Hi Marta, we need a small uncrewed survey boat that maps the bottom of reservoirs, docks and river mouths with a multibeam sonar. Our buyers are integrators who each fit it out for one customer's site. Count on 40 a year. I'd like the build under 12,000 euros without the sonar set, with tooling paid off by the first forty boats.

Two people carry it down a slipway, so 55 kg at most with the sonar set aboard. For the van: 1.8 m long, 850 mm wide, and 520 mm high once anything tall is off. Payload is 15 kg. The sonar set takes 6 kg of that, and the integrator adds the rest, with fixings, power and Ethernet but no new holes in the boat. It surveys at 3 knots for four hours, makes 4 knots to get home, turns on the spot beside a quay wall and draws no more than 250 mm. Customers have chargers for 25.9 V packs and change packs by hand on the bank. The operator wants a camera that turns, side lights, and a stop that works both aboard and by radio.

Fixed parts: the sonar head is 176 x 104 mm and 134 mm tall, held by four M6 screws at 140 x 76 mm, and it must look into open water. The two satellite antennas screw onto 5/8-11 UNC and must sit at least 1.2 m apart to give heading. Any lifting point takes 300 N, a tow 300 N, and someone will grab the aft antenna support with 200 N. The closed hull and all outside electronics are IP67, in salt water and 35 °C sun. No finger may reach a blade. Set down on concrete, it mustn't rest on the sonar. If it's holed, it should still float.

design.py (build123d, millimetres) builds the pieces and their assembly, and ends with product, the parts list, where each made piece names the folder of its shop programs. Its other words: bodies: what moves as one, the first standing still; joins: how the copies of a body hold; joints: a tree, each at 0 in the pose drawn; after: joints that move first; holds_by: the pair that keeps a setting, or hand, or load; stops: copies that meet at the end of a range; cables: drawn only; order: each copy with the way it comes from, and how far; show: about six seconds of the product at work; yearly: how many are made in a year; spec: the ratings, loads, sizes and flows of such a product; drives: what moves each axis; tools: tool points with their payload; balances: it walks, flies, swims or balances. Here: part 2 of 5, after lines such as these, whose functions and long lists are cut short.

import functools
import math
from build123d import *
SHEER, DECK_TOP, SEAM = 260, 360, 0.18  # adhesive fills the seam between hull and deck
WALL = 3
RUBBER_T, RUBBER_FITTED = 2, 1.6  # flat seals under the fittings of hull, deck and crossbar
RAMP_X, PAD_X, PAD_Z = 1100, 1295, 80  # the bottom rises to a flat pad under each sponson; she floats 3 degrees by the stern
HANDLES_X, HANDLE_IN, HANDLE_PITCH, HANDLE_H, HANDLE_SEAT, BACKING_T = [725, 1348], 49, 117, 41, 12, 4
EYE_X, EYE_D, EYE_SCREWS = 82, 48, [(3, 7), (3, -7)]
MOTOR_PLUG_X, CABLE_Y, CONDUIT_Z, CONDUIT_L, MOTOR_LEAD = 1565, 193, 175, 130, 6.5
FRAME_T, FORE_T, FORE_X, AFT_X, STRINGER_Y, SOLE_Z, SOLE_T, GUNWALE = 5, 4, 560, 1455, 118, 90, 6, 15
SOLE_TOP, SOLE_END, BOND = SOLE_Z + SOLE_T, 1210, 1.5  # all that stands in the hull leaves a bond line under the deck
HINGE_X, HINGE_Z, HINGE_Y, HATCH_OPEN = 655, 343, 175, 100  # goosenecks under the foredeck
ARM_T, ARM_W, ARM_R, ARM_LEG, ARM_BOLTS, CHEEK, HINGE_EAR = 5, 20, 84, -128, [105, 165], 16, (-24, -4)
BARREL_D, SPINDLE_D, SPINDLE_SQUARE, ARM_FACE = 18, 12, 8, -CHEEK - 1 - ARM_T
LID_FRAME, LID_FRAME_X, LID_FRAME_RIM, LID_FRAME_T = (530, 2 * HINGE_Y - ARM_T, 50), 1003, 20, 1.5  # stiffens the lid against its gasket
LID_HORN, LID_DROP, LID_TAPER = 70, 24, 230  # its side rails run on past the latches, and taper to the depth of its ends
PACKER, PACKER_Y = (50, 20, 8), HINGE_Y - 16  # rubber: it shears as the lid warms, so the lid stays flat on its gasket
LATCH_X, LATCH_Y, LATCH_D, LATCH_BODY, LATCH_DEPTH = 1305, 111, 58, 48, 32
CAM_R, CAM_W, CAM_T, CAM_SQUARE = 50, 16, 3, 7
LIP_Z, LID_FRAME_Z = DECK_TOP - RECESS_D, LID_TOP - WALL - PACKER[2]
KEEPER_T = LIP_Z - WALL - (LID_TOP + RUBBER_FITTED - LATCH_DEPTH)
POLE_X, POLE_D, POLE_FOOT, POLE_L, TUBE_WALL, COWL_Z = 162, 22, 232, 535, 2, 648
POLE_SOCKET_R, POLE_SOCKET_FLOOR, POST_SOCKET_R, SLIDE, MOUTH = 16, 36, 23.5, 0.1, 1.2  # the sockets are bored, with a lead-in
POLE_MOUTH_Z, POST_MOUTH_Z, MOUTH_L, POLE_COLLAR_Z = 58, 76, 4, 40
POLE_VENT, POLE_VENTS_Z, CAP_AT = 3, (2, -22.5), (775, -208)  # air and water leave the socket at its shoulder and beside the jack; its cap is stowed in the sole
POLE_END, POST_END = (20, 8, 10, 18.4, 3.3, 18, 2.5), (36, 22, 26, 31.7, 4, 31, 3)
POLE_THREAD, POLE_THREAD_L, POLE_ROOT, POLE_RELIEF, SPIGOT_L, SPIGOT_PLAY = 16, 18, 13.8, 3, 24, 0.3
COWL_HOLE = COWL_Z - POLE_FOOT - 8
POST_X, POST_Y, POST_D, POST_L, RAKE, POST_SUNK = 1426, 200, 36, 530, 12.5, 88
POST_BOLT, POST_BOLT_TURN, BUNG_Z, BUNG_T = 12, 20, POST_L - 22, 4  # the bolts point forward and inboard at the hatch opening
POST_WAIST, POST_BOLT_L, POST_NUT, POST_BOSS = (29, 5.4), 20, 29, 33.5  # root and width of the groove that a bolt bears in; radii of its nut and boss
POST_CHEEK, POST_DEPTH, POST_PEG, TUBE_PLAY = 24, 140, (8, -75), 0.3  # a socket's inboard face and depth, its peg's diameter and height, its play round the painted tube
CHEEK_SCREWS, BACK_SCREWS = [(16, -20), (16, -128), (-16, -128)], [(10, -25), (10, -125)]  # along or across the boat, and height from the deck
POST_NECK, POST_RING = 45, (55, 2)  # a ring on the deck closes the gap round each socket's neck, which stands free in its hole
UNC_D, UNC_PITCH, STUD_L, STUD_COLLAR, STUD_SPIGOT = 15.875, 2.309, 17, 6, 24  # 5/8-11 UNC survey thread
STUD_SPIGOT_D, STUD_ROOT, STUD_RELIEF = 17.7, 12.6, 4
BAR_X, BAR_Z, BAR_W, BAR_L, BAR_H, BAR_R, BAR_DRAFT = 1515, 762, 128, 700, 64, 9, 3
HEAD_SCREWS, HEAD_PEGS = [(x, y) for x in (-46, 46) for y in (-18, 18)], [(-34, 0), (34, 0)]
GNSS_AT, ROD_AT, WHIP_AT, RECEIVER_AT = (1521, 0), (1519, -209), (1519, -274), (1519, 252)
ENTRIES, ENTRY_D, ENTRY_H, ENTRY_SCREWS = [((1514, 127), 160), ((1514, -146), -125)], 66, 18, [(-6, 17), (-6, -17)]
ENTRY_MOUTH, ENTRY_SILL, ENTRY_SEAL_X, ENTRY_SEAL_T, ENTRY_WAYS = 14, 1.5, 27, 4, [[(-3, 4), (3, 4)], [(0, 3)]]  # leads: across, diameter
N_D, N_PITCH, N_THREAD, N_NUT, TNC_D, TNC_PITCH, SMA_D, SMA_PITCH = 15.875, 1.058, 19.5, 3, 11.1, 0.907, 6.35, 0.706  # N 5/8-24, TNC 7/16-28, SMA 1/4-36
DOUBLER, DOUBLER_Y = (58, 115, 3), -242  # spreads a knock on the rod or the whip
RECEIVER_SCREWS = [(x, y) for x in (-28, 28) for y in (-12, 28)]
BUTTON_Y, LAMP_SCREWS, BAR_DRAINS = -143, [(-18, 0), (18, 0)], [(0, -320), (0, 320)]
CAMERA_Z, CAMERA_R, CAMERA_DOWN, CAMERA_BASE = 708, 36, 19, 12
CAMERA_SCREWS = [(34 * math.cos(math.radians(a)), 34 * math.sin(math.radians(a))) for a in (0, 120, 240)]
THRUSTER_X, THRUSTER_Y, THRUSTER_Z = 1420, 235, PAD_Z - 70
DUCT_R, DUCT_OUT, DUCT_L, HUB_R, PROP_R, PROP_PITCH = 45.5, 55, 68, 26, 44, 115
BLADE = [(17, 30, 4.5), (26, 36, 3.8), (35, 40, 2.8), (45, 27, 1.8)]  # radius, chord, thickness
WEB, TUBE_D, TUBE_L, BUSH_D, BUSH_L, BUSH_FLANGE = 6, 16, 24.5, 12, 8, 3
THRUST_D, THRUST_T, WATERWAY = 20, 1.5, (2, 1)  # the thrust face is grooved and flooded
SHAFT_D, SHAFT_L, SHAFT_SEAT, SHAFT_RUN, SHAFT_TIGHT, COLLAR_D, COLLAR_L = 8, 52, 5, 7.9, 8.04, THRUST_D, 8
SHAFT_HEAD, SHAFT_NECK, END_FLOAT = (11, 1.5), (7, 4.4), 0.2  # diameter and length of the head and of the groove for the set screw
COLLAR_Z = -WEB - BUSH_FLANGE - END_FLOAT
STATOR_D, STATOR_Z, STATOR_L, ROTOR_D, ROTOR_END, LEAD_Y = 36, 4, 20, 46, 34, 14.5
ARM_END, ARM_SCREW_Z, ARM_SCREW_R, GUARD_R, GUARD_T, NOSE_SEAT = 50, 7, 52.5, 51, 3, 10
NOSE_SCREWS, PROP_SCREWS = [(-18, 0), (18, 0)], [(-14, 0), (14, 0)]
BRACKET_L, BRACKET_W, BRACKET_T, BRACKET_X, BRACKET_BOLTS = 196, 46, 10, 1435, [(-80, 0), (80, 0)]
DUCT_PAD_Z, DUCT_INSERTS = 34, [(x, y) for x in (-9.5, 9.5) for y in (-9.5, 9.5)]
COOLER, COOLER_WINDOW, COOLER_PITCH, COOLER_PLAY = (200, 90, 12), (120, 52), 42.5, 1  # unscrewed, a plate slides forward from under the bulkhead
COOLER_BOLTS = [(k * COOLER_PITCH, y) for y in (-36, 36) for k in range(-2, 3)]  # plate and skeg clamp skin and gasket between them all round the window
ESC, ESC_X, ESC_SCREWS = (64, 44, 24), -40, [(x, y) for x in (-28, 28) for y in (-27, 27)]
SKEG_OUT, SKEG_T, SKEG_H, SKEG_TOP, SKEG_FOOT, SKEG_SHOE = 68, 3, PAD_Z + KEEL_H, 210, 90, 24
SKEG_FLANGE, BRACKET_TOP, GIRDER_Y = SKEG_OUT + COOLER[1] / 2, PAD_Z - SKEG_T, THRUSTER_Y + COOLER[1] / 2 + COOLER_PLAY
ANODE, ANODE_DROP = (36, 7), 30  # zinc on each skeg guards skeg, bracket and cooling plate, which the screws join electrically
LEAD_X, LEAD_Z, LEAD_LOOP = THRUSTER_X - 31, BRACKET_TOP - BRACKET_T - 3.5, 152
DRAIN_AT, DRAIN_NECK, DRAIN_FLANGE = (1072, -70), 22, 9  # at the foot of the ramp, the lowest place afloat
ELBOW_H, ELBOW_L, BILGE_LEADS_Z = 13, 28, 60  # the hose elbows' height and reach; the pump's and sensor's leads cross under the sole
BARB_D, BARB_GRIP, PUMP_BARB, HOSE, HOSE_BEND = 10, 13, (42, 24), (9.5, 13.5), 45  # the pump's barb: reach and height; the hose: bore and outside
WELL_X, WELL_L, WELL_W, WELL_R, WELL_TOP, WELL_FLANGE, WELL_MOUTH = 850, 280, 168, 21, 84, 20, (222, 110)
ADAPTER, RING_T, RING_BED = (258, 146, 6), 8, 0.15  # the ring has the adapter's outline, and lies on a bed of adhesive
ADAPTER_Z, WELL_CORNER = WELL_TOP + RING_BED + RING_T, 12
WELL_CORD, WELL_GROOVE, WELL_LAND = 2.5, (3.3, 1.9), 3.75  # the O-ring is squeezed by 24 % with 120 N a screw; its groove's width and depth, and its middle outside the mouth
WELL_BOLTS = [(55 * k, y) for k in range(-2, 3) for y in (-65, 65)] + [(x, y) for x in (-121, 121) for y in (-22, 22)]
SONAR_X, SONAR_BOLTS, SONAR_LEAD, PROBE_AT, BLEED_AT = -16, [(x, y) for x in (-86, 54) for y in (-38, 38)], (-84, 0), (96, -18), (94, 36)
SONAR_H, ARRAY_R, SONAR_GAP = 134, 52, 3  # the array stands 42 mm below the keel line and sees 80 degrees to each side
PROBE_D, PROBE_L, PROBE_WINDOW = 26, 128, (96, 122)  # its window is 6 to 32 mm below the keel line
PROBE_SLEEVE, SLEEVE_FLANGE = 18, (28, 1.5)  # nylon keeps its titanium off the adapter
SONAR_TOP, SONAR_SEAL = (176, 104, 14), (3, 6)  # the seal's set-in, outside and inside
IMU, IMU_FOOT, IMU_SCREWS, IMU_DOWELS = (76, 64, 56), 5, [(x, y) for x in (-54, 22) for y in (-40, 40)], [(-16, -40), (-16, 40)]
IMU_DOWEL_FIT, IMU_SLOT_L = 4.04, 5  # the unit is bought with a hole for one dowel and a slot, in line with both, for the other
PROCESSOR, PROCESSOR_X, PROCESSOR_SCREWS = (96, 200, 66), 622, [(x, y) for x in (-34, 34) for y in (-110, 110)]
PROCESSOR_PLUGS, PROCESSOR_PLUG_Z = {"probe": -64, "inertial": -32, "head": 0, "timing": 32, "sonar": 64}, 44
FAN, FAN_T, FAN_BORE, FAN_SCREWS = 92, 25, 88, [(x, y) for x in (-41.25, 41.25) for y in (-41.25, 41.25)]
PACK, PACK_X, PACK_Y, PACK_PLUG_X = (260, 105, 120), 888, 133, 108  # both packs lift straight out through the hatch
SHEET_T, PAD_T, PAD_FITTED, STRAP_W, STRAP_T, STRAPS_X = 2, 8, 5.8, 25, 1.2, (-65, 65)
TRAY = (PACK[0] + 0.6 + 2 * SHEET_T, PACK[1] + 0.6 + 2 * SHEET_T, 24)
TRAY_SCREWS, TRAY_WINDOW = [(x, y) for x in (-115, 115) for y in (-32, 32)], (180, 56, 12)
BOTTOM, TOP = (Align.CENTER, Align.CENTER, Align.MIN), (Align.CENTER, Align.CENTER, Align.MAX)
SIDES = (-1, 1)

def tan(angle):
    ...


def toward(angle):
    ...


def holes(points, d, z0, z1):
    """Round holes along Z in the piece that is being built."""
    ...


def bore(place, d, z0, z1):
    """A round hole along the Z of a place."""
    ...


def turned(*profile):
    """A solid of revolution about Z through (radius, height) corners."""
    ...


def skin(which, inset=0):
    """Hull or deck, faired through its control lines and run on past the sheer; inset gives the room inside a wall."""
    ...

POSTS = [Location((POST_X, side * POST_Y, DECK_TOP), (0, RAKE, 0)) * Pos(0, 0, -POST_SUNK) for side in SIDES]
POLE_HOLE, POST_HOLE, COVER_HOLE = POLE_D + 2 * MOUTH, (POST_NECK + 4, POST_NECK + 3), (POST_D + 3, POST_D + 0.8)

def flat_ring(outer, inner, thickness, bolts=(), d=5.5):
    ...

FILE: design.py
def make_hinge_bracket(side):
    """Its cheek stands on the side of the arm toward Z * side; a lug under the hatch's lip stops the open arm."""
    under, lip = (z - WALL - HINGE_Z - SEAM / 3 for z in (DECK_TOP, LIP_Z))
    leg = toward(ARM_LEG + HATCH_OPEN)
    near, far = (tuple(Vector(-leg.Y, leg.X) * ARM_W / 2 + leg * reach)[:2] for reach in (32, 60))
    with BuildPart() as bracket:
        with BuildSketch(Plane.XY.offset(ARM_T / 2 + 1)):
            Polygon((-30, under), (-34, 4), (-32, -12), (0, -17), (far[0], far[1] - 2), (64, lip), (22, lip), (16, under), align=None)
        extrude(amount=CHEEK)
        with BuildSketch():
            Polygon(near, far, (64, lip), (near[0], lip), align=None)
        extrude(amount=ARM_T / 2 + 1, both=True)
        with Locations((-7, under, 6)):
            Box(46, 3, 44, align=(Align.CENTER, Align.MAX, Align.CENTER))
        holes([(0, 0)], BARREL_D + 0.4, 0, 30)
        holes([HINGE_EAR], 5, ARM_T / 2 + 1 + CHEEK - 9, 30)
        if side < 0:
            mirror(about=Plane.XY, mode=Mode.REPLACE)
    return bracket.part


def make_hinge_barrel():
    with BuildPart() as barrel:
        Cylinder(BARREL_D / 2, CHEEK, align=TOP)
        with BuildSketch():
            Circle(BARREL_D / 2 + 1.5)
            SlotCenterPoint(Vector(*HINGE_EAR) / 2, HINGE_EAR, 12)
        extrude(amount=2)
        holes([HINGE_EAR], 4.5, 0, 2)
        holes([(0, 0)], SPINDLE_D + 0.1, -CHEEK, -2)
    return barrel.part


def make_hinge_shaft():
    with BuildPart() as shaft:
        with Locations((0, 0, -2)):
            Cylinder(SPINDLE_D / 2, CHEEK - 1, align=TOP)
        with BuildSketch(Plane.XY.offset(-CHEEK - 1)):
            Rectangle(SPINDLE_SQUARE, SPINDLE_SQUARE)
        extrude(amount=0.2 - ARM_T)
        holes([(0, 0)], 4, ARM_FACE, ARM_FACE + 10)
    return shaft.part


def bent(corners, width, thickness, radius, plane=Plane.YZ):
    """Sheet of one thickness along the corners of its middle line, bent with that inside radius."""
    with BuildPart() as sheet:
        with BuildSketch(plane):
            with BuildLine():
                FilletPolyline(*corners, radius=radius + thickness / 2)
            trace(line_width=thickness)
        extrude(amount=width / 2, both=True)
    return sheet.part


LID_FLAT = [size - 4 * LID_FRAME_T for size in LID_FRAME[:2]]  # between the bends
LID_FLANGES = [LID_FLAT[1] - 4 * LID_FRAME_T - 2 * horn for horn in (0, LID_FRAME_RIM)]  # lengths of the fore and the aft flange
LID_RAIL = (2 * LID_FRAME_T - LID_FLAT[0] / 2, LID_FLAT[0] / 2 + LID_HORN)  # ends of the side flanges
LID_WINDOW = [size - 2 * LID_FRAME_RIM for size in LID_FLAT]
LID_BOLTS, LID_BOLT_DROP = [HINGE_X + x - LID_FRAME_X for x in ARM_BOLTS], LID_FRAME_Z - HINGE_Z


def lid_frame_web():
    length, width = LID_FLAT
    with BuildSketch() as web:
        Rectangle(length, width)
        with Locations([(length / 2, side * (width - LID_FRAME_RIM) / 2) for side in SIDES]):
            Rectangle(LID_HORN, LID_FRAME_RIM, align=(Align.MIN, Align.CENTER))
        RectangleRounded(*LID_WINDOW, 30, mode=Mode.SUBTRACT)
        with Locations([(length / 2, side * (LID_FLANGES[1] / 2 + LID_FRAME_T)) for side in SIDES]):
            SlotOverall(4 * LID_FRAME_T, 2 * LID_FRAME_T, mode=Mode.SUBTRACT)  # bend reliefs
    return web.sketch


def make_hatch_frame():
    t, (length, width, depth), (fore, aft) = LID_FRAME_T / 2, LID_FRAME, LID_RAIL
    with BuildPart() as frame:
        extrude(lid_frame_web(), -LID_FRAME_T)
        for side, end_flange in zip(SIDES, LID_FLANGES):
            for plane, size, drop, flange in ((Plane.XZ, length, LID_DROP, end_flange), (Plane.YZ.offset((fore + aft) / 2), width, depth, aft - fore)):
                edge = side * (size / 2 - t)
                add(bent([(edge - side * LID_FRAME_RIM, -t), (edge, -t), (edge, -drop)], flange, LID_FRAME_T, LID_FRAME_T, plane))
        with BuildSketch(Plane.XZ):
            Polygon((fore, -LID_DROP), (fore, -depth), (fore + LID_TAPER, -depth), align=None)
            Polygon((aft, -LID_DROP), (aft - LID_TAPER, -depth), (aft, -depth), align=None)
        extrude(amount=HINGE_Y, both=True, mode=Mode.SUBTRACT)
        for x in LID_BOLTS:
            bore(Location((x, 0, -LID_BOLT_DROP), (90, 0, 0)), 5.5, -HINGE_Y, HINGE_Y)
    return frame.part


def make_hatch_packer():
    return flat_ring((*PACKER[:2], 3), None, PACKER[2])


def make_latch_body():
    with BuildPart() as body:
        add(turned((5.1, -10), (20, -10), (20, 3), (LATCH_D / 2 - 4, 3), (LATCH_D / 2, 1), (LATCH_D / 2, 0), (LATCH_BODY / 2, 0), (LATCH_BODY / 2, -16), (21, -16), (21, 1 - LATCH_DEPTH), (5.1, 1 - LATCH_DEPTH)))
        with Locations((14, -CAM_W / 2 - 2, 1 - LATCH_DEPTH), (-CAM_W / 2 - 2, 14, 1 - LATCH_DEPTH)):
            Box(4, 4, 4, align=TOP)  # quarter-turn stops
    return body.part


def make_latch_handle():
    with BuildPart() as handle:
        add(turned((0, 0), (19.5, 0), (19.5, -10), (5, -10), (5, -LATCH_DEPTH), (0, -LATCH_DEPTH)))
        Box(14, 36, 3, align=BOTTOM)
        with Locations((0, 0, 0.5)):
            Torus(15.5, 2.5)
        with Locations((0, 0, -LATCH_DEPTH)):
            Box(CAM_SQUARE, CAM_SQUARE, CAM_T - 0.2, align=TOP)
        holes([(0, 0)], 4, -LATCH_DEPTH - CAM_T, -LATCH_DEPTH + 8)
    return handle.part


def make_latch_nut():
    with BuildPart() as nut:
        with BuildSketch():
            RegularPolygon(27.5, 8, major_radius=False)
            Circle(LATCH_BODY / 2, mode=Mode.SUBTRACT)
        extrude(amount=7)
    return nut.part


def make_latch_cam():
    with BuildPart() as cam:
        with BuildSketch():
            SlotCenterPoint(((CAM_R - CAM_W / 2) / 2, 0), (0, 0), CAM_W)
            Rectangle(CAM_SQUARE + 0.2, CAM_SQUARE + 0.2, mode=Mode.SUBTRACT)
        extrude(amount=CAM_T)
    return cam.part


def make_latch_keeper():
    """The cam rides up its ramps and draws the hatch onto its gasket."""
    with BuildPart() as keeper:
        Box(24, 84, 1.2, align=(Align.MIN, Align.CENTER, Align.MAX))
        for drop, lead_in, width in ((1.2, 0, 84), (KEEPER_T, 5, 20)):
            with BuildSketch(Plane((lead_in, 0, -drop))):
                Rectangle(24 - lead_in, width, align=(Align.MIN, Align.CENTER))
        loft()
    return keeper.part


# ================================================================ deck fittings
def make_handle():
    half = HANDLE_PITCH / 2
    with BuildPart() as handle:
        with BuildSketch(Plane.XZ) as side:
            Polygon((-half - 11, 0), (half + 11, 0), (half + 11, 8), (half - 5, HANDLE_H), (5 - half, HANDLE_H), (-half - 11, 8), align=None)
            Polygon((11 - half, 0), (half - 11, 0), (half - 17, HANDLE_H - 11), (17 - half, HANDLE_H - 11), align=None, mode=Mode.SUBTRACT)
            fillet([v for v in side.vertices() if v.Y > 20], 7)
        extrude(amount=12.5, both=True)
        fillet([e for e in handle.edges() if abs((e @ 0.5).Y) > 12 and (e @ 0.5).Z > 1], 3)
        holes([(-half, 0), (half, 0)], 6.5, 0, HANDLE_H)
        holes([(-half, 0), (half, 0)], 11, HANDLE_SEAT, HANDLE_H)
    return handle.part


def make_tow_eye():
    with BuildPart() as eye:
        add(turned((0, 0), (EYE_D / 2, 0), (EYE_D / 2, 2), (EYE_D / 2 - 2, 4), (0, 4)))
        with Locations((0, 0, 6.5)):
            Torus(18, 3)  # the ring, folded down
        with Locations((-18, 0, 6)):
            Cylinder(5.5, 16, rotation=(90, 0, 0))
        with Locations([(x, y, 4) for x, y in EYE_SCREWS]):
            CounterSinkHole(2.75, 5.6, 4, 90)
    return eye.part


def make_bow_pole():
    with BuildPart() as pole:
        add(make_sleeve(POLE_D - 2 * TUBE_WALL, POLE_D, POLE_END[0], POLE_L))
        bore(Location((0, 0, COWL_HOLE), (0, 90, 0)), 12, 0, POLE_D)
    return pole.part


def make_post():
    return make_sleeve(POST_D - 2 * TUBE_WALL, POST_D, POST_END[0], POST_L)


def spigot(d, end):
    """The outline of a foot from its shoulder up into the tube."""
    r, top = (d - SPIGOT_PLAY) / 2 - TUBE_WALL, end[0] + SPIGOT_L
    return [(d / 2, end[0]), (r, end[0]), (r, top - 0.5), (r - 0.5, top)]


def tube_foot(d, end, nose):
    _, way, seal, root, width, _, _ = end
    outline = nose + spigot(d, end)
    with BuildPart() as foot:
        add(turned((way / 2, nose[0][1]), *outline, (way / 2, outline[-1][1])))
        add(make_sleeve(root, d + 1, seal - width / 2, seal + width / 2), mode=Mode.SUBTRACT)
    return foot.part


POLE_NOSE = [(POLE_THREAD / 2 - 1.2, -POLE_THREAD_L), (POLE_THREAD / 2, 1.2 - POLE_THREAD_L), (POLE_THREAD / 2, -POLE_RELIEF), (POLE_ROOT / 2, -POLE_RELIEF), (POLE_ROOT / 2, 0), (POLE_D / 2 - 0.8, 0), (POLE_D / 2, 2)]
POST_NOSE = [(POST_D / 2 - 1, 0), (POST_D / 2, 3)]


def make_pole_foot():
    """The pole screws into its socket by hand, from above; the coaxial plug on its axis mates as it goes down."""
    return tube_foot(POLE_D, POLE_END, POLE_NOSE)


def post_pin(side):
    """The line of a post's bolt: forward, and turned inboard."""
    return Rotation(0, 0, side * POST_BOLT_TURN) * Location((0, 0, POST_BOLT), (0, -90, 0))


def make_post_foot():
    """Its bolt bears in a groove on the dry side of the O-ring, so it needs no clocking; the leads pass through it with their plugs on."""
    root, width = POST_WAIST
    with BuildPart() as foot:
        add(tube_foot(POST_D, POST_END, POST_NOSE))
        add(make_sleeve(root, POST_D + 1, POST_BOLT - width / 2, POST_BOLT + width / 2), mode=Mode.SUBTRACT)
    return foot.part


def tube_seat(d, way, floor, mouth):
    """The room in a socket: a way through its floor, a shoulder for the foot, the bore, and a lead-in for the O-ring."""
    r = d / 2 + SLIDE
    return turned((0, -floor), (way / 2, -floor), (way / 2, 0), (r, 0), (r, mouth), (d / 2 + MOUTH, mouth + MOUTH_L), (d / 2 + MOUTH, mouth + 40), (0, mouth + 40))


# Cables in the posts: x, y, diameter
POST_WAYS = {-1: [(-2, -7, 6), (6, 3, 3), (-4, 5, 5)], 1: [(-5, -4, 4), (5, -4, 4), (0, 5, 5)]}


def make_bung(side):  # slit with a knife to each hole, so that the leads go in from the side
    """Seals the top of a post round its cables; it is bedded in sealant."""
    with BuildPart() as bung:
        Cylinder(POST_D / 2 - TUBE_WALL + 0.4, BUNG_T, align=BOTTOM)
        for x, y, d in POST_WAYS[side]:
            holes([(x, y)], d, 0, BUNG_T)
    return bung.part


POLE_VENTS = [Location((0, 0, z), (0, 90, 0)) for z in POLE_VENTS_Z]


def make_pole_socket():  # bonded into its collar and the thwart
    """Below the pole's O-ring it is open to the cabin, so the pole traps no air, and spray runs to the bilge."""
    top, r = POLE_MOUTH_Z + MOUTH_L, POLE_SOCKET_R
    with BuildPart() as socket:
        add(turned((0, -POLE_SOCKET_FLOOR), (r - 1, -POLE_SOCKET_FLOOR), (r, 1 - POLE_SOCKET_FLOOR), (r, top - 1), (r - 1, top), (0, top)))
        add(tube_seat(POLE_D, POLE_THREAD, POLE_SOCKET_FLOOR, POLE_MOUTH_Z), mode=Mode.SUBTRACT)
        for place in POLE_VENTS:
            bore(place, POLE_VENT, 0, r)
    return socket.part


def make_pole_collar():  # bonded under the deck
    with BuildPart() as collar:
        add(turned((POLE_HOLE / 2, POLE_COLLAR_Z), (POLE_SOCKET_R + 3, POLE_COLLAR_Z), (28, 58), (28, 90), (POLE_HOLE / 2, 90)))
        add(Pos(-POLE_X, 0, -POLE_FOOT) * skin("deck", WALL), mode=Mode.INTERSECT)
        holes([(0, 0)], 2 * (POLE_SOCKET_R + SEAM), 0, POLE_MOUTH_Z + MOUTH_L)
    return collar.part


def make_pole_plug():
    with BuildPart() as plug:
        add(turned((0, -7), (2.5, -7), (2.5, 0), (POLE_END[1] / 2 - 0.05, 0), (POLE_END[1] / 2 - 0.05, 16), (0, 16)))
    return plug.part


def make_pole_jack():  # its contact stands above the socket's drain
    nose = POLE_SOCKET_FLOOR - POLE_THREAD_L
    with BuildPart() as jack:
        add(make_plug(POLE_THREAD, 22, 14))
        Cylinder(4.5, nose, align=TOP)
        Cylinder(3.5, 16, align=BOTTOM)
        holes([(0, 0)], 5.1, -nose, 6 - nose)
    return jack.part


def make_cap(hole, grip):  # closes the deck while the pole or the gantry is off
    r = hole / 2 + 0.3
    with BuildPart() as cap:
        add(turned((0, 0), (r - 3, 0), (r - 3, -grip - 6), (r - 1.5, -grip - 6), (r, -grip), (r, 0), (r + 3.5, 0), (r + 3.5, 3), (0, 3)))
        Box(16, 3, 14, align=BOTTOM)  # pull tab
    return cap.part


POST_FOOT = Rotation(0, RAKE, 0) * Pos(0, 0, -POST_SUNK)


def post_screws(side):
    """Where the screws enter a post socket, Z outward: its cheek from the web, its back from the bulkhead."""
    return [Location((x, -side * POST_CHEEK, z), (90 * side, 0, 0)) for x, z in CHEEK_SCREWS] + [Location((AFT_X - POST_X, side * y, z), (0, 90, 0)) for y, z in BACK_SCREWS]


def post_nut(side):
    """The seat of a post bolt's nut, Z toward the post and X along the slot by which it goes in."""
    return POST_FOOT * post_pin(side) * Location((0, 0, POST_NUT), (0, 0, 90 * side)) * Rotation(180, 0, 0)

def make_post_socket(side):
    """Stands in the corner of post web and aft bulkhead, bonded and screwed to both; the deck comes down over its neck."""
    back, top, bore_r = AFT_X - POST_X, -WALL - BOND, POST_D / 2 + SLIDE
    with BuildPart() as socket:
        add(POST_FOOT * turned((0, -4), (POST_SOCKET_R, -4), (POST_SOCKET_R, 110), (0, 110)))
        with BuildSketch(Plane.XZ.offset(side * POST_CHEEK)):
            Polygon((-26, -POST_DEPTH), (back, -POST_DEPTH), (back, 0), (-12, 0), (-26, -60), align=None)
        extrude(amount=5, dir=(0, side, 0))  # cheek
        with Locations((back, 0, 0)):
            Box(4, 2 * POST_CHEEK, POST_DEPTH, align=(Align.MAX, Align.CENTER, Align.MAX))  # back
            Box(back, 2 * POST_CHEEK, 4 - top, align=(Align.MAX, Align.CENTER, Align.MAX))
        with BuildSketch(Plane.XZ.offset(-side * 17)):
            Polygon((back, 0), (0, 0), (-18, -88), (back - 4, -115), (back, -115), align=None)
        extrude(amount=2, both=True)  # outboard rib
        with Locations(post_screws(side)):
            Cylinder(6.5, 10, align=TOP)
        with Locations(POST_FOOT * post_pin(side)):
            Cylinder(9, POST_BOSS, align=BOTTOM)
        with Locations(Location((back, 0, POST_PEG[1]), (0, 90, 0))):
            Cylinder(POST_PEG[0] / 2, FRAME_T - 1, align=BOTTOM)
        split(bisect_by=Plane.XY.offset(top), keep=Keep.BOTTOM)
        with Locations((0, 0, POST_RING[1])):
            Cylinder(POST_NECK / 2, POST_RING[1] - top, align=TOP)
        add(POST_FOOT * tube_seat(POST_D, POST_END[1] + 4, 4, POST_MOUTH_Z), mode=Mode.SUBTRACT)
        add(POST_FOOT * turned((0, POST_END[0]), (bore_r, POST_END[0]), (POST_D / 2 + TUBE_PLAY, POST_END[0] + 2), (POST_D / 2 + TUBE_PLAY, 110), (0, 110)), mode=Mode.SUBTRACT)
        bore(POST_FOOT * post_pin(side), 5.5, 0, POST_BOSS)
        with BuildSketch(Plane(post_nut(side))):
            RegularPolygon(4.15, 6, major_radius=False)
            Rectangle(12, 8.3, align=(Align.MIN, Align.CENTER))
        extrude(amount=6.5, mode=Mode.SUBTRACT)
        for place in post_screws(side):
            bore(place, 6, -8, 0)
    return socket.part


def make_post_ring():
    return make_sleeve(POST_NECK + 0.3, POST_RING[0], 0, POST_RING[1])


def make_post_head():  # bonded into the crossbar
    height = BAR_H - 2 * WALL
    axis = Pos(-BAR_X, -POST_Y, -BAR_Z - WALL) * POSTS[1] * Pos(0, 0, POST_L)
    with BuildPart() as head:
        Box(108, 52, 5, align=BOTTOM)
        Box(92, 5, 20, align=BOTTOM)
        add(axis * turned((0, -45), (23, -45), (23, 3), (0, 3)))
        with Locations((-46, 0), (46, 0)):
            Box(4, 36, height, align=BOTTOM)
        with Locations(HEAD_SCREWS):
            Cylinder(6, height, align=BOTTOM)
        with Locations((-43, 0, height), (43, 0, height)):
            Box(22, 52, 4, align=TOP)
        split(bisect_by=Plane.XY)
        add(axis * turned((0, -50), (POST_D / 2 + SEAM, -50), (POST_D / 2 + SEAM, 0), (POST_D / 2 - TUBE_WALL, 0), (POST_D / 2 - TUBE_WALL, 4), (0, 4)), mode=Mode.SUBTRACT)
        holes(HEAD_SCREWS, 5, 0, 10)
        with Locations(HEAD_PEGS):
            Cylinder(2.5, WALL - 0.5, align=TOP)  # the cover sets the heads as far apart as the sockets
    return head.part


COVER_SCREWS = [(x, side * POST_Y + y) for side in SIDES for x, y in HEAD_SCREWS]


def make_crossbar_cover():
    gap = WALL + 0.4
    with BuildPart() as cover:
        with BuildSketch():
            RectangleRounded(BAR_W - 2 * gap, BAR_L - 2 * gap, BAR_R - gap)
            with Locations([(POST_X + (BAR_Z + WALL / 2 - DECK_TOP) * tan(RAKE) - BAR_X, side * POST_Y) for side in SIDES]):
                SlotOverall(*COVER_HOLE, mode=Mode.SUBTRACT)
        extrude(amount=WALL)
        holes(COVER_SCREWS + CAMERA_SCREWS, 4.5, 0, WALL)
        holes([(x, side * POST_Y + y) for side in SIDES for x, y in HEAD_PEGS], 5.3, 0, WALL)
        holes([(0, 0)], 16, 0, WALL)
        holes(BAR_DRAINS, 6, 0, WALL)
    return cover.part


def make_antenna_doubler():
    with BuildPart() as plate:
        add(flat_ring((*DOUBLER[:2], 8), None, DOUBLER[2]))
        for (x, y), d in ((ROD_AT, 16.5), (WHIP_AT, 6.6)):
            holes([(x - BAR_X, y - DOUBLER_Y)], d, 0, DOUBLER[2])
    return plate.part


def make_antenna_stud():
    r, root, top = STUD_SPIGOT_D / 2, STUD_ROOT / 2, STUD_COLLAR + STUD_L
    with BuildPart() as stud:
        add(turned((0, -STUD_SPIGOT), (r - 0.5, -STUD_SPIGOT), (r, 0.5 - STUD_SPIGOT), (r, 0), (POLE_D / 2, 0), (POLE_D / 2, STUD_COLLAR), (root, STUD_COLLAR), (root, STUD_COLLAR + STUD_RELIEF),
                   (UNC_D / 2, STUD_COLLAR + STUD_RELIEF), (UNC_D / 2, top - 1.5), (UNC_D / 2 - 1.5, top), (0, top)))
    return stud.part


def make_pole_cowl():
    """Leads the bow antenna's cable down into the pole; it is potted round the cable."""
    with BuildPart() as cowl:
        with BuildSketch(Plane.YZ.offset(6)):
            SlotOverall(48, 16, rotation=90)
        extrude(amount=19)
        fillet(cowl.edges().group_by(Axis.X)[-1], 6)
        Cylinder(POLE_D / 2, 60, mode=Mode.SUBTRACT)
        bore(Location((POLE_D / 2, 0, -7), (0, 25, 0)), 8, -14, 40)
    return cowl.part


def make_cable_entry():
    """A domed foot with a hood over the leads; it is bedded in sealant."""
    with BuildPart() as entry:
        add(turned((0, 0), (ENTRY_D / 2, 0), (ENTRY_D / 2, 3), (ENTRY_D / 2 - 10, ENTRY_H - 5), (0, ENTRY_H - 5)))
        fillet(entry.edges().group_by(Axis.Z)[-1], 8)
        with BuildSketch(Plane.XZ) as hood:
            Polygon((-20, 0), (ENTRY_D / 2 + 1, 0), (ENTRY_D / 2 + 1, ENTRY_H), (-8, ENTRY_H), (-20, ENTRY_H - 6), align=None)
            fillet(hood.vertices().group_by(Axis.Y)[-1], 3)
        extrude(amount=ENTRY_MOUTH / 2 + 4, both=True)
        with Locations((2, 0, 0), (ENTRY_D / 2 - 9, 0, ENTRY_SILL)):
            Box(24, ENTRY_MOUTH, ENTRY_MOUTH, align=BOTTOM, mode=Mode.SUBTRACT)
        holes(ENTRY_SCREWS, 2.3, 0, 9)
    return entry.part


def make_entry_seal(k):  # slit with a knife to each hole
    """Fills the mouth of a hood, which squeezes it round the leads."""
    with BuildPart() as seal:
        Box(ENTRY_MOUTH + 1, ENTRY_MOUTH + 1, ENTRY_SEAL_T, align=BOTTOM)
        for y, d in ENTRY_WAYS[k]:
            holes([(y, 0)], d, 0, ENTRY_SEAL_T)
    return seal.part


# ================================================================ antennas, lamps and camera, all bought
TNC = Location((36, 0, 27), (0, 125, 0))


def make_gnss_base():
    with BuildPart() as base:
        add(turned((0, 0), (40, 0), (44, 3), (50, 34), (55, 37), (62, 58), (0, 58)))
        with BuildSketch(Plane.XZ, mode=Mode.PRIVATE) as arch:
            with BuildLine():
                Polyline((0, 34), (0, 0), (19, 0), (13, 23))
                RadiusArc((0, 34), (13, 23), 14)
            make_face()
        with PolarLocations(48, 4):
            add(Solid.revolve(arch.sketch.face(), 360, Axis.Z), mode=Mode.SUBTRACT)  # four arched pockets leave four ribs
        bore(TNC, 16, 0, 30)
        with Locations(TNC):
            Cylinder(TNC_D / 2, 20)  # TNC socket
        holes([(0, 0)], UNC_D, 0, 20)
    return base.part


def make_antenna_plug():
    with BuildPart() as plug:
        add(turned((TNC_D / 2, 3), (7, 3), (7, 14), (5, 15), (5, 20), (3.5, 21), (3.5, 30), (0, 30), (0, 10), (TNC_D / 2, 10)))
    return plug.part


def make_gnss_bumper():
    with BuildPart() as bumper:
        add(turned((0, 58), (71, 58), (71, 72), (0, 72)))
        fillet(bumper.edges().filter_by(GeomType.CIRCLE), 6)
    return bumper.part


def make_gnss_radome():
    with BuildPart() as radome:
        with BuildSketch(Plane.XZ):
            with BuildLine():
                Polyline((0, 98), (0, 72), (63, 72))
                Spline((63, 72), (52, 85), (28, 95), (0, 98), tangents=((-0.4, 1), (-1, 0)))
            make_face()
        revolve()
    return radome.part


def make_rod_antenna():
    with BuildPart() as rod:
        add(turned((0, 85), (10, 85), (10, 535), (11.5, 535), (11.5, 552), (10, 554), (0, 554)))
    return rod.part


def make_rod_ferrule():
    with BuildPart() as ferrule:
        add(turned((0, 0), (11, 0), (11, 19), (10, 21), (10, 53), (10.5, 53), (10.5, 85), (0, 85)))
        holes([(0, 0)], N_D, 0, 10)  # N plug
    return ferrule.part


def make_rod_jack():
    """N bulkhead jack, crimped on its lead; it goes in from below, and the rod screws onto it."""
    with BuildPart() as jack:
        add(make_plug(N_D, 19, N_THREAD))
        Cylinder(4.5, 15, align=BOTTOM)
    return jack.part


def make_whip_antenna():
    with BuildPart() as whip:
        add(turned((0, -14), (3, -14), (3, 0), (35, 0), (35, 5), (31, 8), (13, 10), (6, 26), (5, 46), (2, 50), (2, 88), (4.5, 94), (4.5, 142), (2, 148), (2, 180), (3, 182), (3, 208), (1.2, 210),
                   (1.2, 272), (4, 274), (4, 294), (1.2, 296), (1.2, 416), (2.5, 418), (2.5, 425), (0, 425)))
    return whip.part


AERIALS = [Location((x, 40, 24), (-90, 0, 0)) for x in (-12, 18)]


def make_receiver_case():
    with BuildPart() as case:
        with BuildSketch():
            RectangleRounded(80, 80, 6)
        extrude(amount=46)
        with GridLocations(68, 68, 2, 2):
            Cylinder(7.5, 46, align=BOTTOM)  # corner pillars
        with Locations((-40, 0, 24)):
            Cylinder(7, 36, rotation=(0, 90, 0))  # cable gland
        holes(RECEIVER_SCREWS, 4, 0, 8)
        for place in AERIALS:
            bore(place, 6, -8, 0)
    return case.part


def make_receiver_lid():
    with BuildPart() as lid:
        with BuildSketch(Plane.XY.offset(46)):
            RectangleRounded(94, 92, 6)
        extrude(amount=9)
        fillet(lid.edges().group_by(Axis.Z)[-1], 2)
    return lid.part


def make_aerial():
    with BuildPart() as aerial:
        add(turned((0, -7), (3, -7), (3, 0), (5, 0), (5, 21), (0, 21)))
        with Locations(Location((0, 0, 16), (90, 0, 0))):
            Cone(3.5, 2.8, 180, align=BOTTOM)
    return aerial.part


def make_lamp_housing():
    with BuildPart() as housing:
        with BuildSketch():
            RectangleRounded(58, 48, 17)
        extrude(amount=16, taper=6)
        fillet(housing.edges().group_by(Axis.Z)[-1], 4)
        holes(LAMP_SCREWS, 4, 0, 8)
    return housing.part


def make_lamp_lens():
    with BuildPart() as flutes:
        with BuildSketch(Plane.XY.offset(16)):
            RectangleRounded(40, 34, 14)
        extrude(amount=15)
        fillet(flutes.edges().group_by(Axis.Z)[-1], 12)
        with GridLocations(6, 0, 6, 1):
            Box(1.5, 40, 70, mode=Mode.SUBTRACT)
    with BuildPart() as lens:
        with BuildSketch(Plane.XY.offset(16)):
            RectangleRounded(38, 32, 13)
        extrude(amount=14)
        fillet(lens.edges().group_by(Axis.Z)[-1], 11)
        add(flutes.part)
    return lens.part


def make_stop_button():
    with BuildPart() as button:
        add(turned((0, -24), (8, -24), (8, 0), (10, 0), (10, 1), (8, 2.5), (6, 2.5), (6, 4), (0, 4)))
    return button.part


CAMERA_H = BAR_Z - CAMERA_Z


def make_camera_base():
    with BuildPart() as base:
        add(turned((0, CAMERA_H), (45, CAMERA_H), (44, CAMERA_H - CAMERA_BASE), (10, CAMERA_H - CAMERA_BASE), (10, CAMERA_R + 2), (0, CAMERA_R + 2)))
        holes(CAMERA_SCREWS, 4, CAMERA_H - 8, CAMERA_H)
    return base.part


def make_camera_turret():
    top = CAMERA_H - CAMERA_BASE - 0.1
    with BuildPart() as turret:
        with BuildSketch(Plane.XZ):
            with BuildLine():
                Polyline((0, -CAMERA_R - 3), (0, top), (44, top), (CAMERA_R + 3, 0))
                RadiusArc((CAMERA_R + 3, 0), (0, -CAMERA_R - 3), CAMERA_R + 3)
            make_face()
        revolve()
        Sphere(CAMERA_R + 0.4, mode=Mode.SUBTRACT)
        with Locations(Location((-14, 0, -13), (0, 47, 0))):
            Box(100, 100, 60, align=TOP, mode=Mode.SUBTRACT)
        holes([(0, 0)], 20.1, CAMERA_R + 1.9, top)
        bore(Rotation(90, 0, 0), 8.1, -CAMERA_R - 1.6, CAMERA_R + 1.6)
        bore(Location((0, 0, 26), (0, -90, 0)), 5, CAMERA_R + 4, CAMERA_R + 9)  # sunk screw head
    return turret.part


def make_camera_ball():
    with BuildPart() as ball:
        Sphere(CAMERA_R)
        Cylinder(4, 2 * CAMERA_R + 3, rotation=(90, 0, 0))
        split(bisect_by=Plane.YZ.offset(-26))
    return ball.part


def make_camera_window():
    with BuildPart() as window:
        with BuildSketch(Plane.YZ.offset(-26)):
            Circle(23)
        extrude(amount=-1.5)
    return window.part


# ================================================================ thrusters
ARM_PLACES = [Rotation(0, 0, angle) * Location((0, 0, ARM_SCREW_Z), (0, 90, 0)) for angle in (45, 135, 225, 315)]
GUARD_SCREWS = [tuple(toward(angle) * GUARD_R)[:2] for angle in (0, 90, 180, 270)]
DUCT_TOP = BRACKET_TOP - BRACKET_T - THRUSTER_Z
DUCT_PAD = Location((0, DUCT_TOP, DUCT_PAD_Z), (-90, 0, 0))


def ogive(base, tip, r):
    with BuildPart() as cone:
        with BuildSketch(Plane.XZ):
            with BuildLine():
                Polyline((0, tip), (0, base), (r, base))
                Bezier((r, base), (r, base + 0.55 * (tip - base)), (0.35 * r, tip), (0, tip))
            make_face()
        revolve()
    return cone.part


def make_nozzle():
    tail = ROTOR_END + 7
    with BuildPart() as nozzle:
        with BuildSketch(Plane.XZ):
            with BuildLine():
                Polyline((DUCT_R + 2, 0), (DUCT_OUT - 0.5, 0), (DUCT_OUT, 3), (DUCT_OUT, 22))
                TangentArc((DUCT_OUT, 22), (DUCT_R + 4, DUCT_L), tangent=(0, 1))
                Polyline((DUCT_R + 4, DUCT_L), (DUCT_R + 1.5, DUCT_L), (DUCT_R, 44), (DUCT_R, 10))
                TangentArc((DUCT_R, 10), (DUCT_R + 2, 0), tangent=(0, -1))
            make_face()
        revolve()
        add(ogive(tail, tail + 44, HUB_R))
        add(ogive(tail, tail + 38, HUB_R - 3), mode=Mode.SUBTRACT)
        for angle in (0, 90, 180, 270):  # vanes that carry the tail cone
            with BuildSketch(Plane((0, 0, 54), (0, 0, 1), toward(angle)).offset(HUB_R - 4)):
                Ellipse(9, 1.8)
            extrude(amount=DUCT_R - HUB_R + 6.5)
        for d in (57, 68, 80):
            add(make_sleeve(d, d + 4, 49, 59))  # no finger passes, not even a small child's
        with BuildSketch(Plane(DUCT_PAD)):
            RectangleRounded(32, 38, 9)
        extrude(amount=-8)
        for x, y in DUCT_INSERTS:
            bore(DUCT_PAD * Pos(x, y), 5, -8, 0)
        for place in ARM_PLACES:
            with Locations(place * Pos(0, 0, ARM_END)):
                Box(2 * ARM_SCREW_Z, 8.4, 10, align=TOP, mode=Mode.SUBTRACT)
            bore(place, 3.2, ARM_END, DUCT_OUT)
            bore(place, 6.4, ARM_SCREW_R, DUCT_OUT + 1)
        holes(GUARD_SCREWS, 2.3, 0, 9)
    return nozzle.part


def make_motor_base():
    with BuildPart() as base:
        add(turned((BUSH_D / 2, -WEB), (HUB_R, -WEB), (HUB_R, 8), (ROTOR_D / 2 + 0.7, 8), (ROTOR_D / 2 + 0.7, 0), (TUBE_D / 2 + 1.5, 0), (TUBE_D / 2 + 1.5, STATOR_Z), (TUBE_D / 2 - 0.05, STATOR_Z),
                   (TUBE_D / 2 - 0.05, TUBE_L - 0.5), (TUBE_D / 2 - 0.55, TUBE_L), (BUSH_D / 2, TUBE_L)))
        for place in ARM_PLACES:
            with BuildSketch(Plane(place * Pos(ARM_SCREW_Z - 1, 0, HUB_R - 1.5))):
                Ellipse(6.5, 3)
            with BuildSketch(Plane(place * Pos(0, 0, ARM_END - 12))):
                Ellipse(6.5, 3.6)
            loft()
            with Locations(place * Pos(0, 0, ARM_END - 0.1)):
                Box(2 * ARM_SCREW_Z, 8, 12.5, align=TOP)
            bore(place, 2.3, ARM_END - 12, ARM_END)
        holes(NOSE_SCREWS, 2.3, -WEB, 0)
        holes([(0, LEAD_Y)], 8, -WEB, 0)
    return base.part


def make_nose_cone():
    with BuildPart() as nose:
        add(ogive(0, -50, HUB_R))
        add(ogive(0, -46, HUB_R - 2.5), mode=Mode.SUBTRACT)
        with Locations([(x * 1.05, y) for x, y in NOSE_SCREWS]):
            Cylinder(5.8, NOSE_SEAT + 2, align=TOP)
        holes(NOSE_SCREWS, 3.2, -NOSE_SEAT, 0)
        holes(NOSE_SCREWS, 6.4, -50, -NOSE_SEAT)
        with Locations((0, 8, 0)):
            Box(9, HUB_R, 30, align=(Align.CENTER, Align.MIN, Align.MAX), mode=Mode.SUBTRACT)  # way out for the cable
    return nose.part


def make_weed_guard():
    with BuildPart() as guard:
        add(turned((DUCT_R + 1.5, 0), (DUCT_OUT, 0), (DUCT_OUT, -GUARD_T), (DUCT_R + 1.5, -GUARD_T)))
        add(turned((HUB_R + 1, -15), (HUB_R + 3.5, -15), (HUB_R + 3.5, -10), (HUB_R + 1, -10)))
        for d, z in ((65, -14), (75, -13), (84.5, -11)):
            add(make_sleeve(d, d + 4, z, z + 6))  # no finger passes, not even a small child's
        for k in range(8):
            with BuildSketch(Plane((0, 0, 0), toward(22.5 + 45 * k), toward(45 * k - 67.5))):
                Polygon((HUB_R + 2, -15), (DUCT_R - 2, -11), (DUCT_OUT - 2, -2), (DUCT_R + 2, -1), (DUCT_R - 3, -7), (HUB_R + 2, -10), align=None)
            extrude(amount=1.1, both=True)
        holes(GUARD_SCREWS, 3.2, -GUARD_T, 0)
    return guard.part


def make_propeller(hand):
    with BuildPart() as blade:
        for r, chord, thick in BLADE:
            with BuildSketch(Plane.YZ.offset(r)), Locations((0, 26)):
                Ellipse(chord / 2, thick / 2, rotation=hand * math.degrees(math.atan(PROP_PITCH / (2 * math.pi * max(r, HUB_R)))))
        loft()
        Cylinder(PROP_R, DUCT_L, align=BOTTOM, mode=Mode.INTERSECT)
    with BuildPart() as propeller:
        add(turned((0, 9), (HUB_R, 9), (HUB_R, ROTOR_END + 3), (0, ROTOR_END + 3)))
        with PolarLocations(0, 3):
            add(blade.part)
        add(turned((0, 8), (ROTOR_D / 2 + 1, 8), (ROTOR_D / 2 + 0.15, 10), (ROTOR_D / 2 + 0.15, ROTOR_END), (0, ROTOR_END)), mode=Mode.SUBTRACT)
        holes(PROP_SCREWS, 3.4, ROTOR_END, ROTOR_END + 3)
        holes([(0, 0)], SHAFT_HEAD[0] + 1, ROTOR_END, ROTOR_END + 3)
        holes([(0, -14), (0, 14)], 6, ROTOR_END, ROTOR_END + 3)  # water flushes the motor
    return propeller.part


def make_stator():
    with BuildPart() as stator:
        with BuildSketch():
            Circle(STATOR_D / 2)
            Circle(TUBE_D / 2, mode=Mode.SUBTRACT)
            with PolarLocations(STATOR_D / 2, 9):
                Rectangle(11, 2, mode=Mode.SUBTRACT)  # slots between the nine coated coils
        extrude(amount=STATOR_L)
    return stator.part


def make_rotor():
    inside = TUBE_L + BUSH_FLANGE + THRUST_T
    with BuildPart() as rotor:
        add(turned((ROTOR_D / 2 - 2, STATOR_Z), (ROTOR_D / 2, STATOR_Z), (ROTOR_D / 2, ROTOR_END), (SHAFT_D / 2, ROTOR_END), (SHAFT_D / 2, inside), (ROTOR_D / 2 - 2, inside)))
        with BuildSketch(Plane.XY.offset(STATOR_Z + 1)), PolarLocations(STATOR_D / 2 + 2.2, 12):
            Rectangle(3.4, 8)  # magnets
        extrude(amount=STATOR_L - 1)
        holes(PROP_SCREWS, 3, inside, ROTOR_END)
        holes([(0, -14), (0, 14)], 6, inside, ROTOR_END)
    return rotor.part


SHAFT = [(SHAFT_RUN / 2 - 0.5, SHAFT_L), (SHAFT_RUN / 2, SHAFT_L - 0.5), (SHAFT_RUN / 2, SHAFT_SEAT + 0.3), (SHAFT_TIGHT / 2, SHAFT_SEAT), (SHAFT_TIGHT / 2, 0), (SHAFT_HEAD[0] / 2, 0), (SHAFT_HEAD[0] / 2, -SHAFT_HEAD[1])]
NECK_Z = ROTOR_END - COLLAR_Z + (COLLAR_L - SHAFT_NECK[1]) / 2
BUSH = [(BUSH_D / 2 - 0.4, BUSH_L), (BUSH_D / 2 + 0.04, BUSH_L - 1), (BUSH_D / 2 + 0.04, 0), (THRUST_D / 2, 0), (THRUST_D / 2, -BUSH_FLANGE)]
COLLAR = [(COLLAR_D / 2 - 0.5, COLLAR_L), (COLLAR_D / 2, COLLAR_L - 0.5), (COLLAR_D / 2, 0)]


def make_shaft():
    """Thrust ahead goes from the rotor through its polished washer to the aft bush; astern, through the head and the collar to the fore bush."""
    with BuildPart() as shaft:
        add(turned((0, SHAFT_L), *SHAFT, (0, -SHAFT_HEAD[1])))
        add(make_sleeve(SHAFT_NECK[0], SHAFT_D, NECK_Z, NECK_Z + SHAFT_NECK[1]), mode=Mode.SUBTRACT)
    return shaft.part


def make_bush():
    with BuildPart() as bush:
        add(turned((SHAFT_D / 2, BUSH_L), *BUSH, (SHAFT_D / 2, -BUSH_FLANGE)))
        with Locations((0, 0, -BUSH_FLANGE)), PolarLocations(0, 2, angular_range=180):
            Box(2 * THRUST_D, *WATERWAY, align=BOTTOM, mode=Mode.SUBTRACT)  # grooves feed the thrust face with water
    return bush.part


def make_collar():
    with BuildPart() as collar:
        add(turned((SHAFT_D / 2, COLLAR_L), *COLLAR, (SHAFT_D / 2, 0)))
        bore(Location((0, 0, COLLAR_L / 2), (0, 90, 0)), 4, 0, COLLAR_D)
    return collar.part


BRACKET_SCREWS = [(THRUSTER_X + DUCT_PAD_Z - BRACKET_X + x, y) for x, y in DUCT_INSERTS]


def make_thruster_bracket():
    with BuildPart() as bracket:
        with BuildSketch():
            Ellipse(BRACKET_L / 2, BRACKET_W / 2)
            with Locations((-32, 0)):
                SlotOverall(52, 18, mode=Mode.SUBTRACT)
            with Locations((53, 0)):
                SlotOverall(20, 14, mode=Mode.SUBTRACT)
        extrude(amount=BRACKET_T)
        with Locations([(x, y, BRACKET_T) for x, y in BRACKET_SCREWS]):
            CounterSinkHole(2.25, 4.5, BRACKET_T, 90)
        with Locations([Location((x, y, 0), (180, 0, 0)) for x, y in BRACKET_BOLTS]):
            CounterSinkHole(2.75, 5.6, BRACKET_T, 90)
    return bracket.part


COOLER_TAPS = [(ESC_X + x, y) for x, y in ESC_SCREWS]
COOLER_DEPTH = {5: (8.7, 10), 3: (6, 7.5)}  # thread, drill


def make_cooling_plate():
    with BuildPart() as plate:
        add(flat_ring((*COOLER[:2], 10), None, COOLER[2]))
        holes(COOLER_BOLTS + BRACKET_BOLTS, 5, 0, COOLER_DEPTH[5][0])
        holes(COOLER_BOLTS + BRACKET_BOLTS, 4.2, 0, COOLER_DEPTH[5][1])
        holes(COOLER_TAPS, 3, COOLER[2] - COOLER_DEPTH[3][0], COOLER[2])
        holes(COOLER_TAPS, 2.5, COOLER[2] - COOLER_DEPTH[3][1], COOLER[2])
    return plate.part


def make_cooling_gasket():
    return flat_ring((*COOLER[:2], 10), (*COOLER_WINDOW, 10), RUBBER_T, COOLER_BOLTS + BRACKET_BOLTS)


SKEG_SIDE = [(SKEG_TOP / 2, 0), (SKEG_TOP / 2, -22), (SKEG_FOOT / 2, 4 * SKEG_T - SKEG_H), (SKEG_FOOT / 2, -SKEG_H)]
SKEG_BOLTS = [(x, y - SKEG_OUT) for x, y in COOLER_BOLTS + BRACKET_BOLTS]

ANODE_SEAT = Location((0, -SKEG_T, -ANODE_DROP), (90, 0, 0))


def make_skeg():
    """Shields the duct from the side, and carries the stern ashore on its shoe; its flange is the outer clamp ring of the cooling window."""
    t = SKEG_T / 2
    with BuildPart() as skeg:
        add(bent([(-SKEG_FLANGE, -t), (-t, -t), (-t, t - SKEG_H), (-SKEG_SHOE, t - SKEG_H)], SKEG_TOP, SKEG_T, SKEG_T))
        with BuildSketch(Plane.XZ):
            Polygon(*[(-x, z) for x, z in SKEG_SIDE], *SKEG_SIDE[::-1], align=None)
        extrude(amount=SKEG_FLANGE, dir=(0, -1, 0), mode=Mode.INTERSECT)
        with BuildSketch(Plane((0, -SKEG_OUT, 0))):
            RectangleRounded(*COOLER_WINDOW, 10)
        extrude(amount=-SKEG_T, mode=Mode.SUBTRACT)
        holes(SKEG_BOLTS, 5.5, -SKEG_T, 0)
        bore(ANODE_SEAT, 5.5, -SKEG_T, 0)
    return skeg.part


def make_anode():
    """Its seat on the skeg is left bare of paint."""
    with BuildPart() as anode:
        Cylinder(ANODE[0] / 2, ANODE[1], align=BOTTOM)
        fillet(anode.edges().group_by(Axis.Z)[-1], 4)
        holes([(0, 0)], 5, 0, ANODE[1])
    return anode.part


def make_cable_clamp():
    with BuildPart() as clamp:
        with BuildSketch(Plane.YZ):
            Rectangle(11, PAD_Z - LEAD_Z, align=(Align.CENTER, Align.MAX))
            with Locations((0, LEAD_Z - PAD_Z)):
                Circle(5.5)
                Circle(3.3, mode=Mode.SUBTRACT)
                Rectangle(MOTOR_LEAD - 1.5, 8, align=(Align.CENTER, Align.MAX), mode=Mode.SUBTRACT)
        extrude(amount=4, both=True)
        Box(20, 32, 2, align=TOP)
    return clamp.part


def make_speed_controller():
    with BuildPart() as esc:
        add(flat_ring((ESC[0], ESC[1] + 18, 3), None, 3, ESC_SCREWS, 3.4))
        Box(*ESC, align=BOTTOM)
        with Locations((0, 0, ESC[2])), GridLocations(0, 6, 1, 6):
            Box(ESC[0], 3, 5, align=TOP, mode=Mode.SUBTRACT)
        with BuildSketch(Plane((ESC[0] / 2 - 8, 0, 0))):
            SlotOverall(21, 9, rotation=90)
        extrude(amount=ESC[2] + 16)  # keyed three-pole plug of the motor lead; it passes the deck socket's hole and nut
    return esc.part


# ================================================================ sonar
ADAPTER_HOLES = [(WELL_BOLTS, 4.5), (SONAR_BOLTS, 6.6), ([SONAR_LEAD, BLEED_AT], 16.5), ([PROBE_AT], PROBE_SLEEVE + 0.3)]


def make_sonar_adapter():
    with BuildPart() as plate:
        add(flat_ring((*ADAPTER[:2], 16), None, ADAPTER[2]))
        for points, d in ADAPTER_HOLES:
            holes(points, d, 0, ADAPTER[2])
        holes(IMU_SCREWS + IMU_DOWELS, 4, 0, ADAPTER[2])
    return plate.part


def round_the_mouth(grow):
    return WELL_MOUTH[0] + 2 * grow, WELL_MOUTH[1] + 2 * grow, WELL_CORNER + grow


def make_sonar_gasket():
    """An O-ring, as it lies in its groove."""
    with BuildPart() as ring:
        with BuildSketch(mode=Mode.PRIVATE) as way:
            RectangleRounded(*round_the_mouth(WELL_LAND))
        with BuildSketch(Plane(way.wire() @ 0, z_dir=way.wire() % 0)):
            Circle(WELL_CORD / 2)
        sweep(path=way.wire())
    return ring.part


def make_well_ring():
    """Bedded on top of the well. The adapter is screwed down on it metal to metal, and the O-ring inside the screws keeps them dry."""
    width, depth = WELL_GROOVE
    with BuildPart() as ring:
        add(flat_ring((*ADAPTER[:2], 16), round_the_mouth(0), RING_T, WELL_BOLTS, 4))
        with BuildSketch(Plane.XY.offset(RING_T)):
            RectangleRounded(*round_the_mouth(WELL_LAND + width / 2))
            RectangleRounded(*round_the_mouth(WELL_LAND - width / 2), mode=Mode.SUBTRACT)
        extrude(amount=-depth, mode=Mode.SUBTRACT)
    return ring.part


def make_head_seal(play=0):
    """Rings every hole that the head covers in the adapter."""
    length, width, r = SONAR_TOP
    return flat_ring(*[(length - 2 * k, width - 2 * k, r - k) for k in (SONAR_SEAL[0] - play, SONAR_SEAL[1] + play)], RUBBER_T)


def make_sonar_head():
    """Its body ends flush with the bottom; the curved receiving array and the projector stand below it in open water."""
    with BuildPart() as head:
        with BuildSketch(Plane((SONAR_X, 0, 0))):
            RectangleRounded(*SONAR_TOP)
        extrude(amount=-ADAPTER_Z)
        with Locations((SONAR_X - 24, 0, ARRAY_R - SONAR_H)):
            Cylinder(ARRAY_R - 0.1, 100, rotation=(0, 90, 0))
        with Locations((SONAR_X + 56, 0, -SONAR_H)):
            Box(44, 40, ARRAY_R, align=BOTTOM)
        with Locations(SONAR_LEAD):
            Cylinder(8, 26, align=BOTTOM)  # cable penetrator
        holes(SONAR_BOLTS, 6, -12, 0)
        add(Pos(SONAR_X, 0, -RUBBER_FITTED) * make_head_seal(0.5), mode=Mode.SUBTRACT)
    return head.part


def make_sound_probe():
    top, foot = PROBE_WINDOW
    with BuildPart() as probe:
        add(turned((0, 20), (8, 20), (8, 0), (PROBE_D / 2, 0), (PROBE_D / 2, -PROBE_L), (0, -PROBE_L)))
        with Locations((0, 0, -top)):
            Box(PROBE_D, 16, foot - top, align=TOP, mode=Mode.SUBTRACT)
    return probe.part


def make_probe_sleeve():
    d, t = SLEEVE_FLANGE
    with BuildPart() as sleeve:
        add(turned((8.1, 0.5 - ADAPTER[2]), (PROBE_SLEEVE / 2, 0.5 - ADAPTER[2]), (PROBE_SLEEVE / 2, 0), (d / 2, 0), (d / 2, t), (8.1, t)))
    return sleeve.part


def make_inertial_unit():
    with BuildPart() as imu:
        with BuildSketch(Plane((SONAR_X, 0, 0))):
            RectangleRounded(IMU[0] + 14, IMU[1] + 30, 6)
        extrude(amount=IMU_FOOT)
        with BuildSketch(Plane((SONAR_X, 0, 0))):
            RectangleRounded(*IMU[:2], 8)
        extrude(amount=IMU[2])
        fillet(imu.edges().group_by(Axis.Z)[-1], 3)
        holes(IMU_SCREWS, 4.5, 0, IMU_FOOT)
        holes(IMU_DOWELS[:1], IMU_DOWEL_FIT, 0, IMU_FOOT)
        with BuildSketch(), Locations(IMU_DOWELS[1]):
            SlotOverall(IMU_SLOT_L, IMU_DOWEL_FIT, rotation=90)
        extrude(amount=IMU_FOOT, mode=Mode.SUBTRACT)
    return imu.part

def make_sonar_processor():
    """Its fins stand on the base plate, over the fan; its plugs are drawn screwed on."""
    with BuildPart() as unit:
        add(flat_ring((PROCESSOR[0], PROCESSOR[1] + 40, 5), None, 2, PROCESSOR_SCREWS, 4.5))
        Box(*PROCESSOR, align=BOTTOM)
        with Locations((0, 0, 2)), GridLocations(9, 0, 9, 1):
            Box(6, PROCESSOR[1], 20, align=BOTTOM, mode=Mode.SUBTRACT)
        holes([(0, 0)], FAN_BORE, 0, 2)
        holes(FAN_SCREWS, 4, 0, 8)
        for y in PROCESSOR_PLUGS.values():
            add(Location((PROCESSOR[0] / 2, y, PROCESSOR_PLUG_Z), (0, 90, 0)) * make_panel_socket(12))
    return unit.part


def make_fan():
    with BuildPart() as fan:
        add(flat_ring((FAN, FAN, 5), None, FAN_T, FAN_SCREWS, 4.5))
        add(make_sleeve(34, FAN_BORE, 0, FAN_T), mode=Mode.SUBTRACT)
        with PolarLocations(0, 2, angular_range=180):
            Box(FAN - 2, 4, 3, align=BOTTOM)  # its rotor is left out
    return fan.part


def make_bilge_pump():
    """Its strainer is bonded to the seat, and its body clips into the strainer."""
    with BuildPart() as pump:
        add(turned((0, 0), (27, 0), (27, 12), (22, 14), (22, 66), (18, 72), (0, 72)))
        with PolarLocations(27, 12):
            Box(6, 6, 8, align=BOTTOM, mode=Mode.SUBTRACT)  # strainer
        with Locations(Location((0, 0, PUMP_BARB[1]), (0, 90, 0))):
            Cylinder(BARB_D / 2, PUMP_BARB[0], align=BOTTOM)
        bore(Location((0, 0, PUMP_BARB[1]), (0, 90, 0)), 7.5, 0, PUMP_BARB[0])
        holes([(0, 0)], 24, 2, PUMP_BARB[1] + 6)  # its impeller is left out
        with Locations((0, 0, 2)), PolarLocations(0, 2, angular_range=180):
            Box(54, 6, 6, align=BOTTOM, mode=Mode.SUBTRACT)
    return pump.part


def make_drain_body():
    """Its neck ends flush with the floor of the bilge."""
    with BuildPart() as body:
        add(turned((8, -DRAIN_FLANGE), (15, -DRAIN_FLANGE), (21, -2), (21, 0), (DRAIN_NECK / 2, 0), (DRAIN_NECK / 2, WALL), (8, WALL)))
    return body.part


def make_hose_elbow():
    with BuildPart() as elbow:
        add(turned((0, -16), (8, -16), (8, 0), (13, 0), (13, 3), (8, 5), (8, ELBOW_H + 7), (0, ELBOW_H + 7)))
        with Locations(Location((0, 0, ELBOW_H), (0, 90, 0))):
            Cylinder(BARB_D / 2, ELBOW_L, align=BOTTOM)
        holes([(0, 0)], 9, -16, ELBOW_H + 4.5)
        bore(Location((0, 0, ELBOW_H), (0, 90, 0)), 7.5, 0, ELBOW_L)
    return elbow.part


def make_hose(start, corners, end):
    """From one barb to another, along these corners."""
    ends = [[(barb * Pos(0, 0, z)).position for z in (-BARB_GRIP, 14)] for barb in (start, end)]
    with BuildPart() as hose:
        with BuildLine() as way:
            FilletPolyline(*ends[0], *corners, *ends[1][::-1], radius=HOSE_BEND)
        with BuildSketch(Plane(start).offset(-BARB_GRIP)):
            Circle(HOSE[1] / 2)
            Circle(HOSE[0] / 2, mode=Mode.SUBTRACT)
        sweep(path=way.wire())
    return hose.part


# ================================================================ batteries and electrics
def make_battery():
    with BuildPart() as pack:
        Box(*PACK, align=BOTTOM)
        fillet(pack.edges(), 6)
        with Locations((PACK_PLUG_X, 0, PACK[2])):
            Box(30, 48, 16, align=BOTTOM)  # keyed two-pole plug
        with Locations((0, 0, PACK[2])):
            Box(100, 20, 30, align=BOTTOM)  # carrying handle
            Box(84, 20, 24, align=BOTTOM, mode=Mode.SUBTRACT)
    return pack.part


TRAY_FLAT = [size - 4 * SHEET_T for size in TRAY[:2]]  # between the bends
TRAY_SIDES = [size - 4 * SHEET_T for size in TRAY_FLAT]


def make_battery_tray():
    t = SHEET_T / 2
    with BuildPart() as tray:
        Box(*TRAY_FLAT, SHEET_T, align=BOTTOM)
        for plane, size, length in ((Plane.YZ, TRAY[1], TRAY_SIDES[0]), (Plane.XZ, TRAY[0], TRAY_SIDES[1])):
            half = size / 2 - t
            add(bent([(-half, TRAY[2]), (-half, t), (half, t), (half, TRAY[2])], length, SHEET_T, SHEET_T, plane))
        with BuildSketch():
            RectangleRounded(*TRAY_WINDOW)
        extrude(amount=SHEET_T, mode=Mode.SUBTRACT)
        holes(TRAY_SCREWS, 4.5, 0, SHEET_T)
    return tray.part
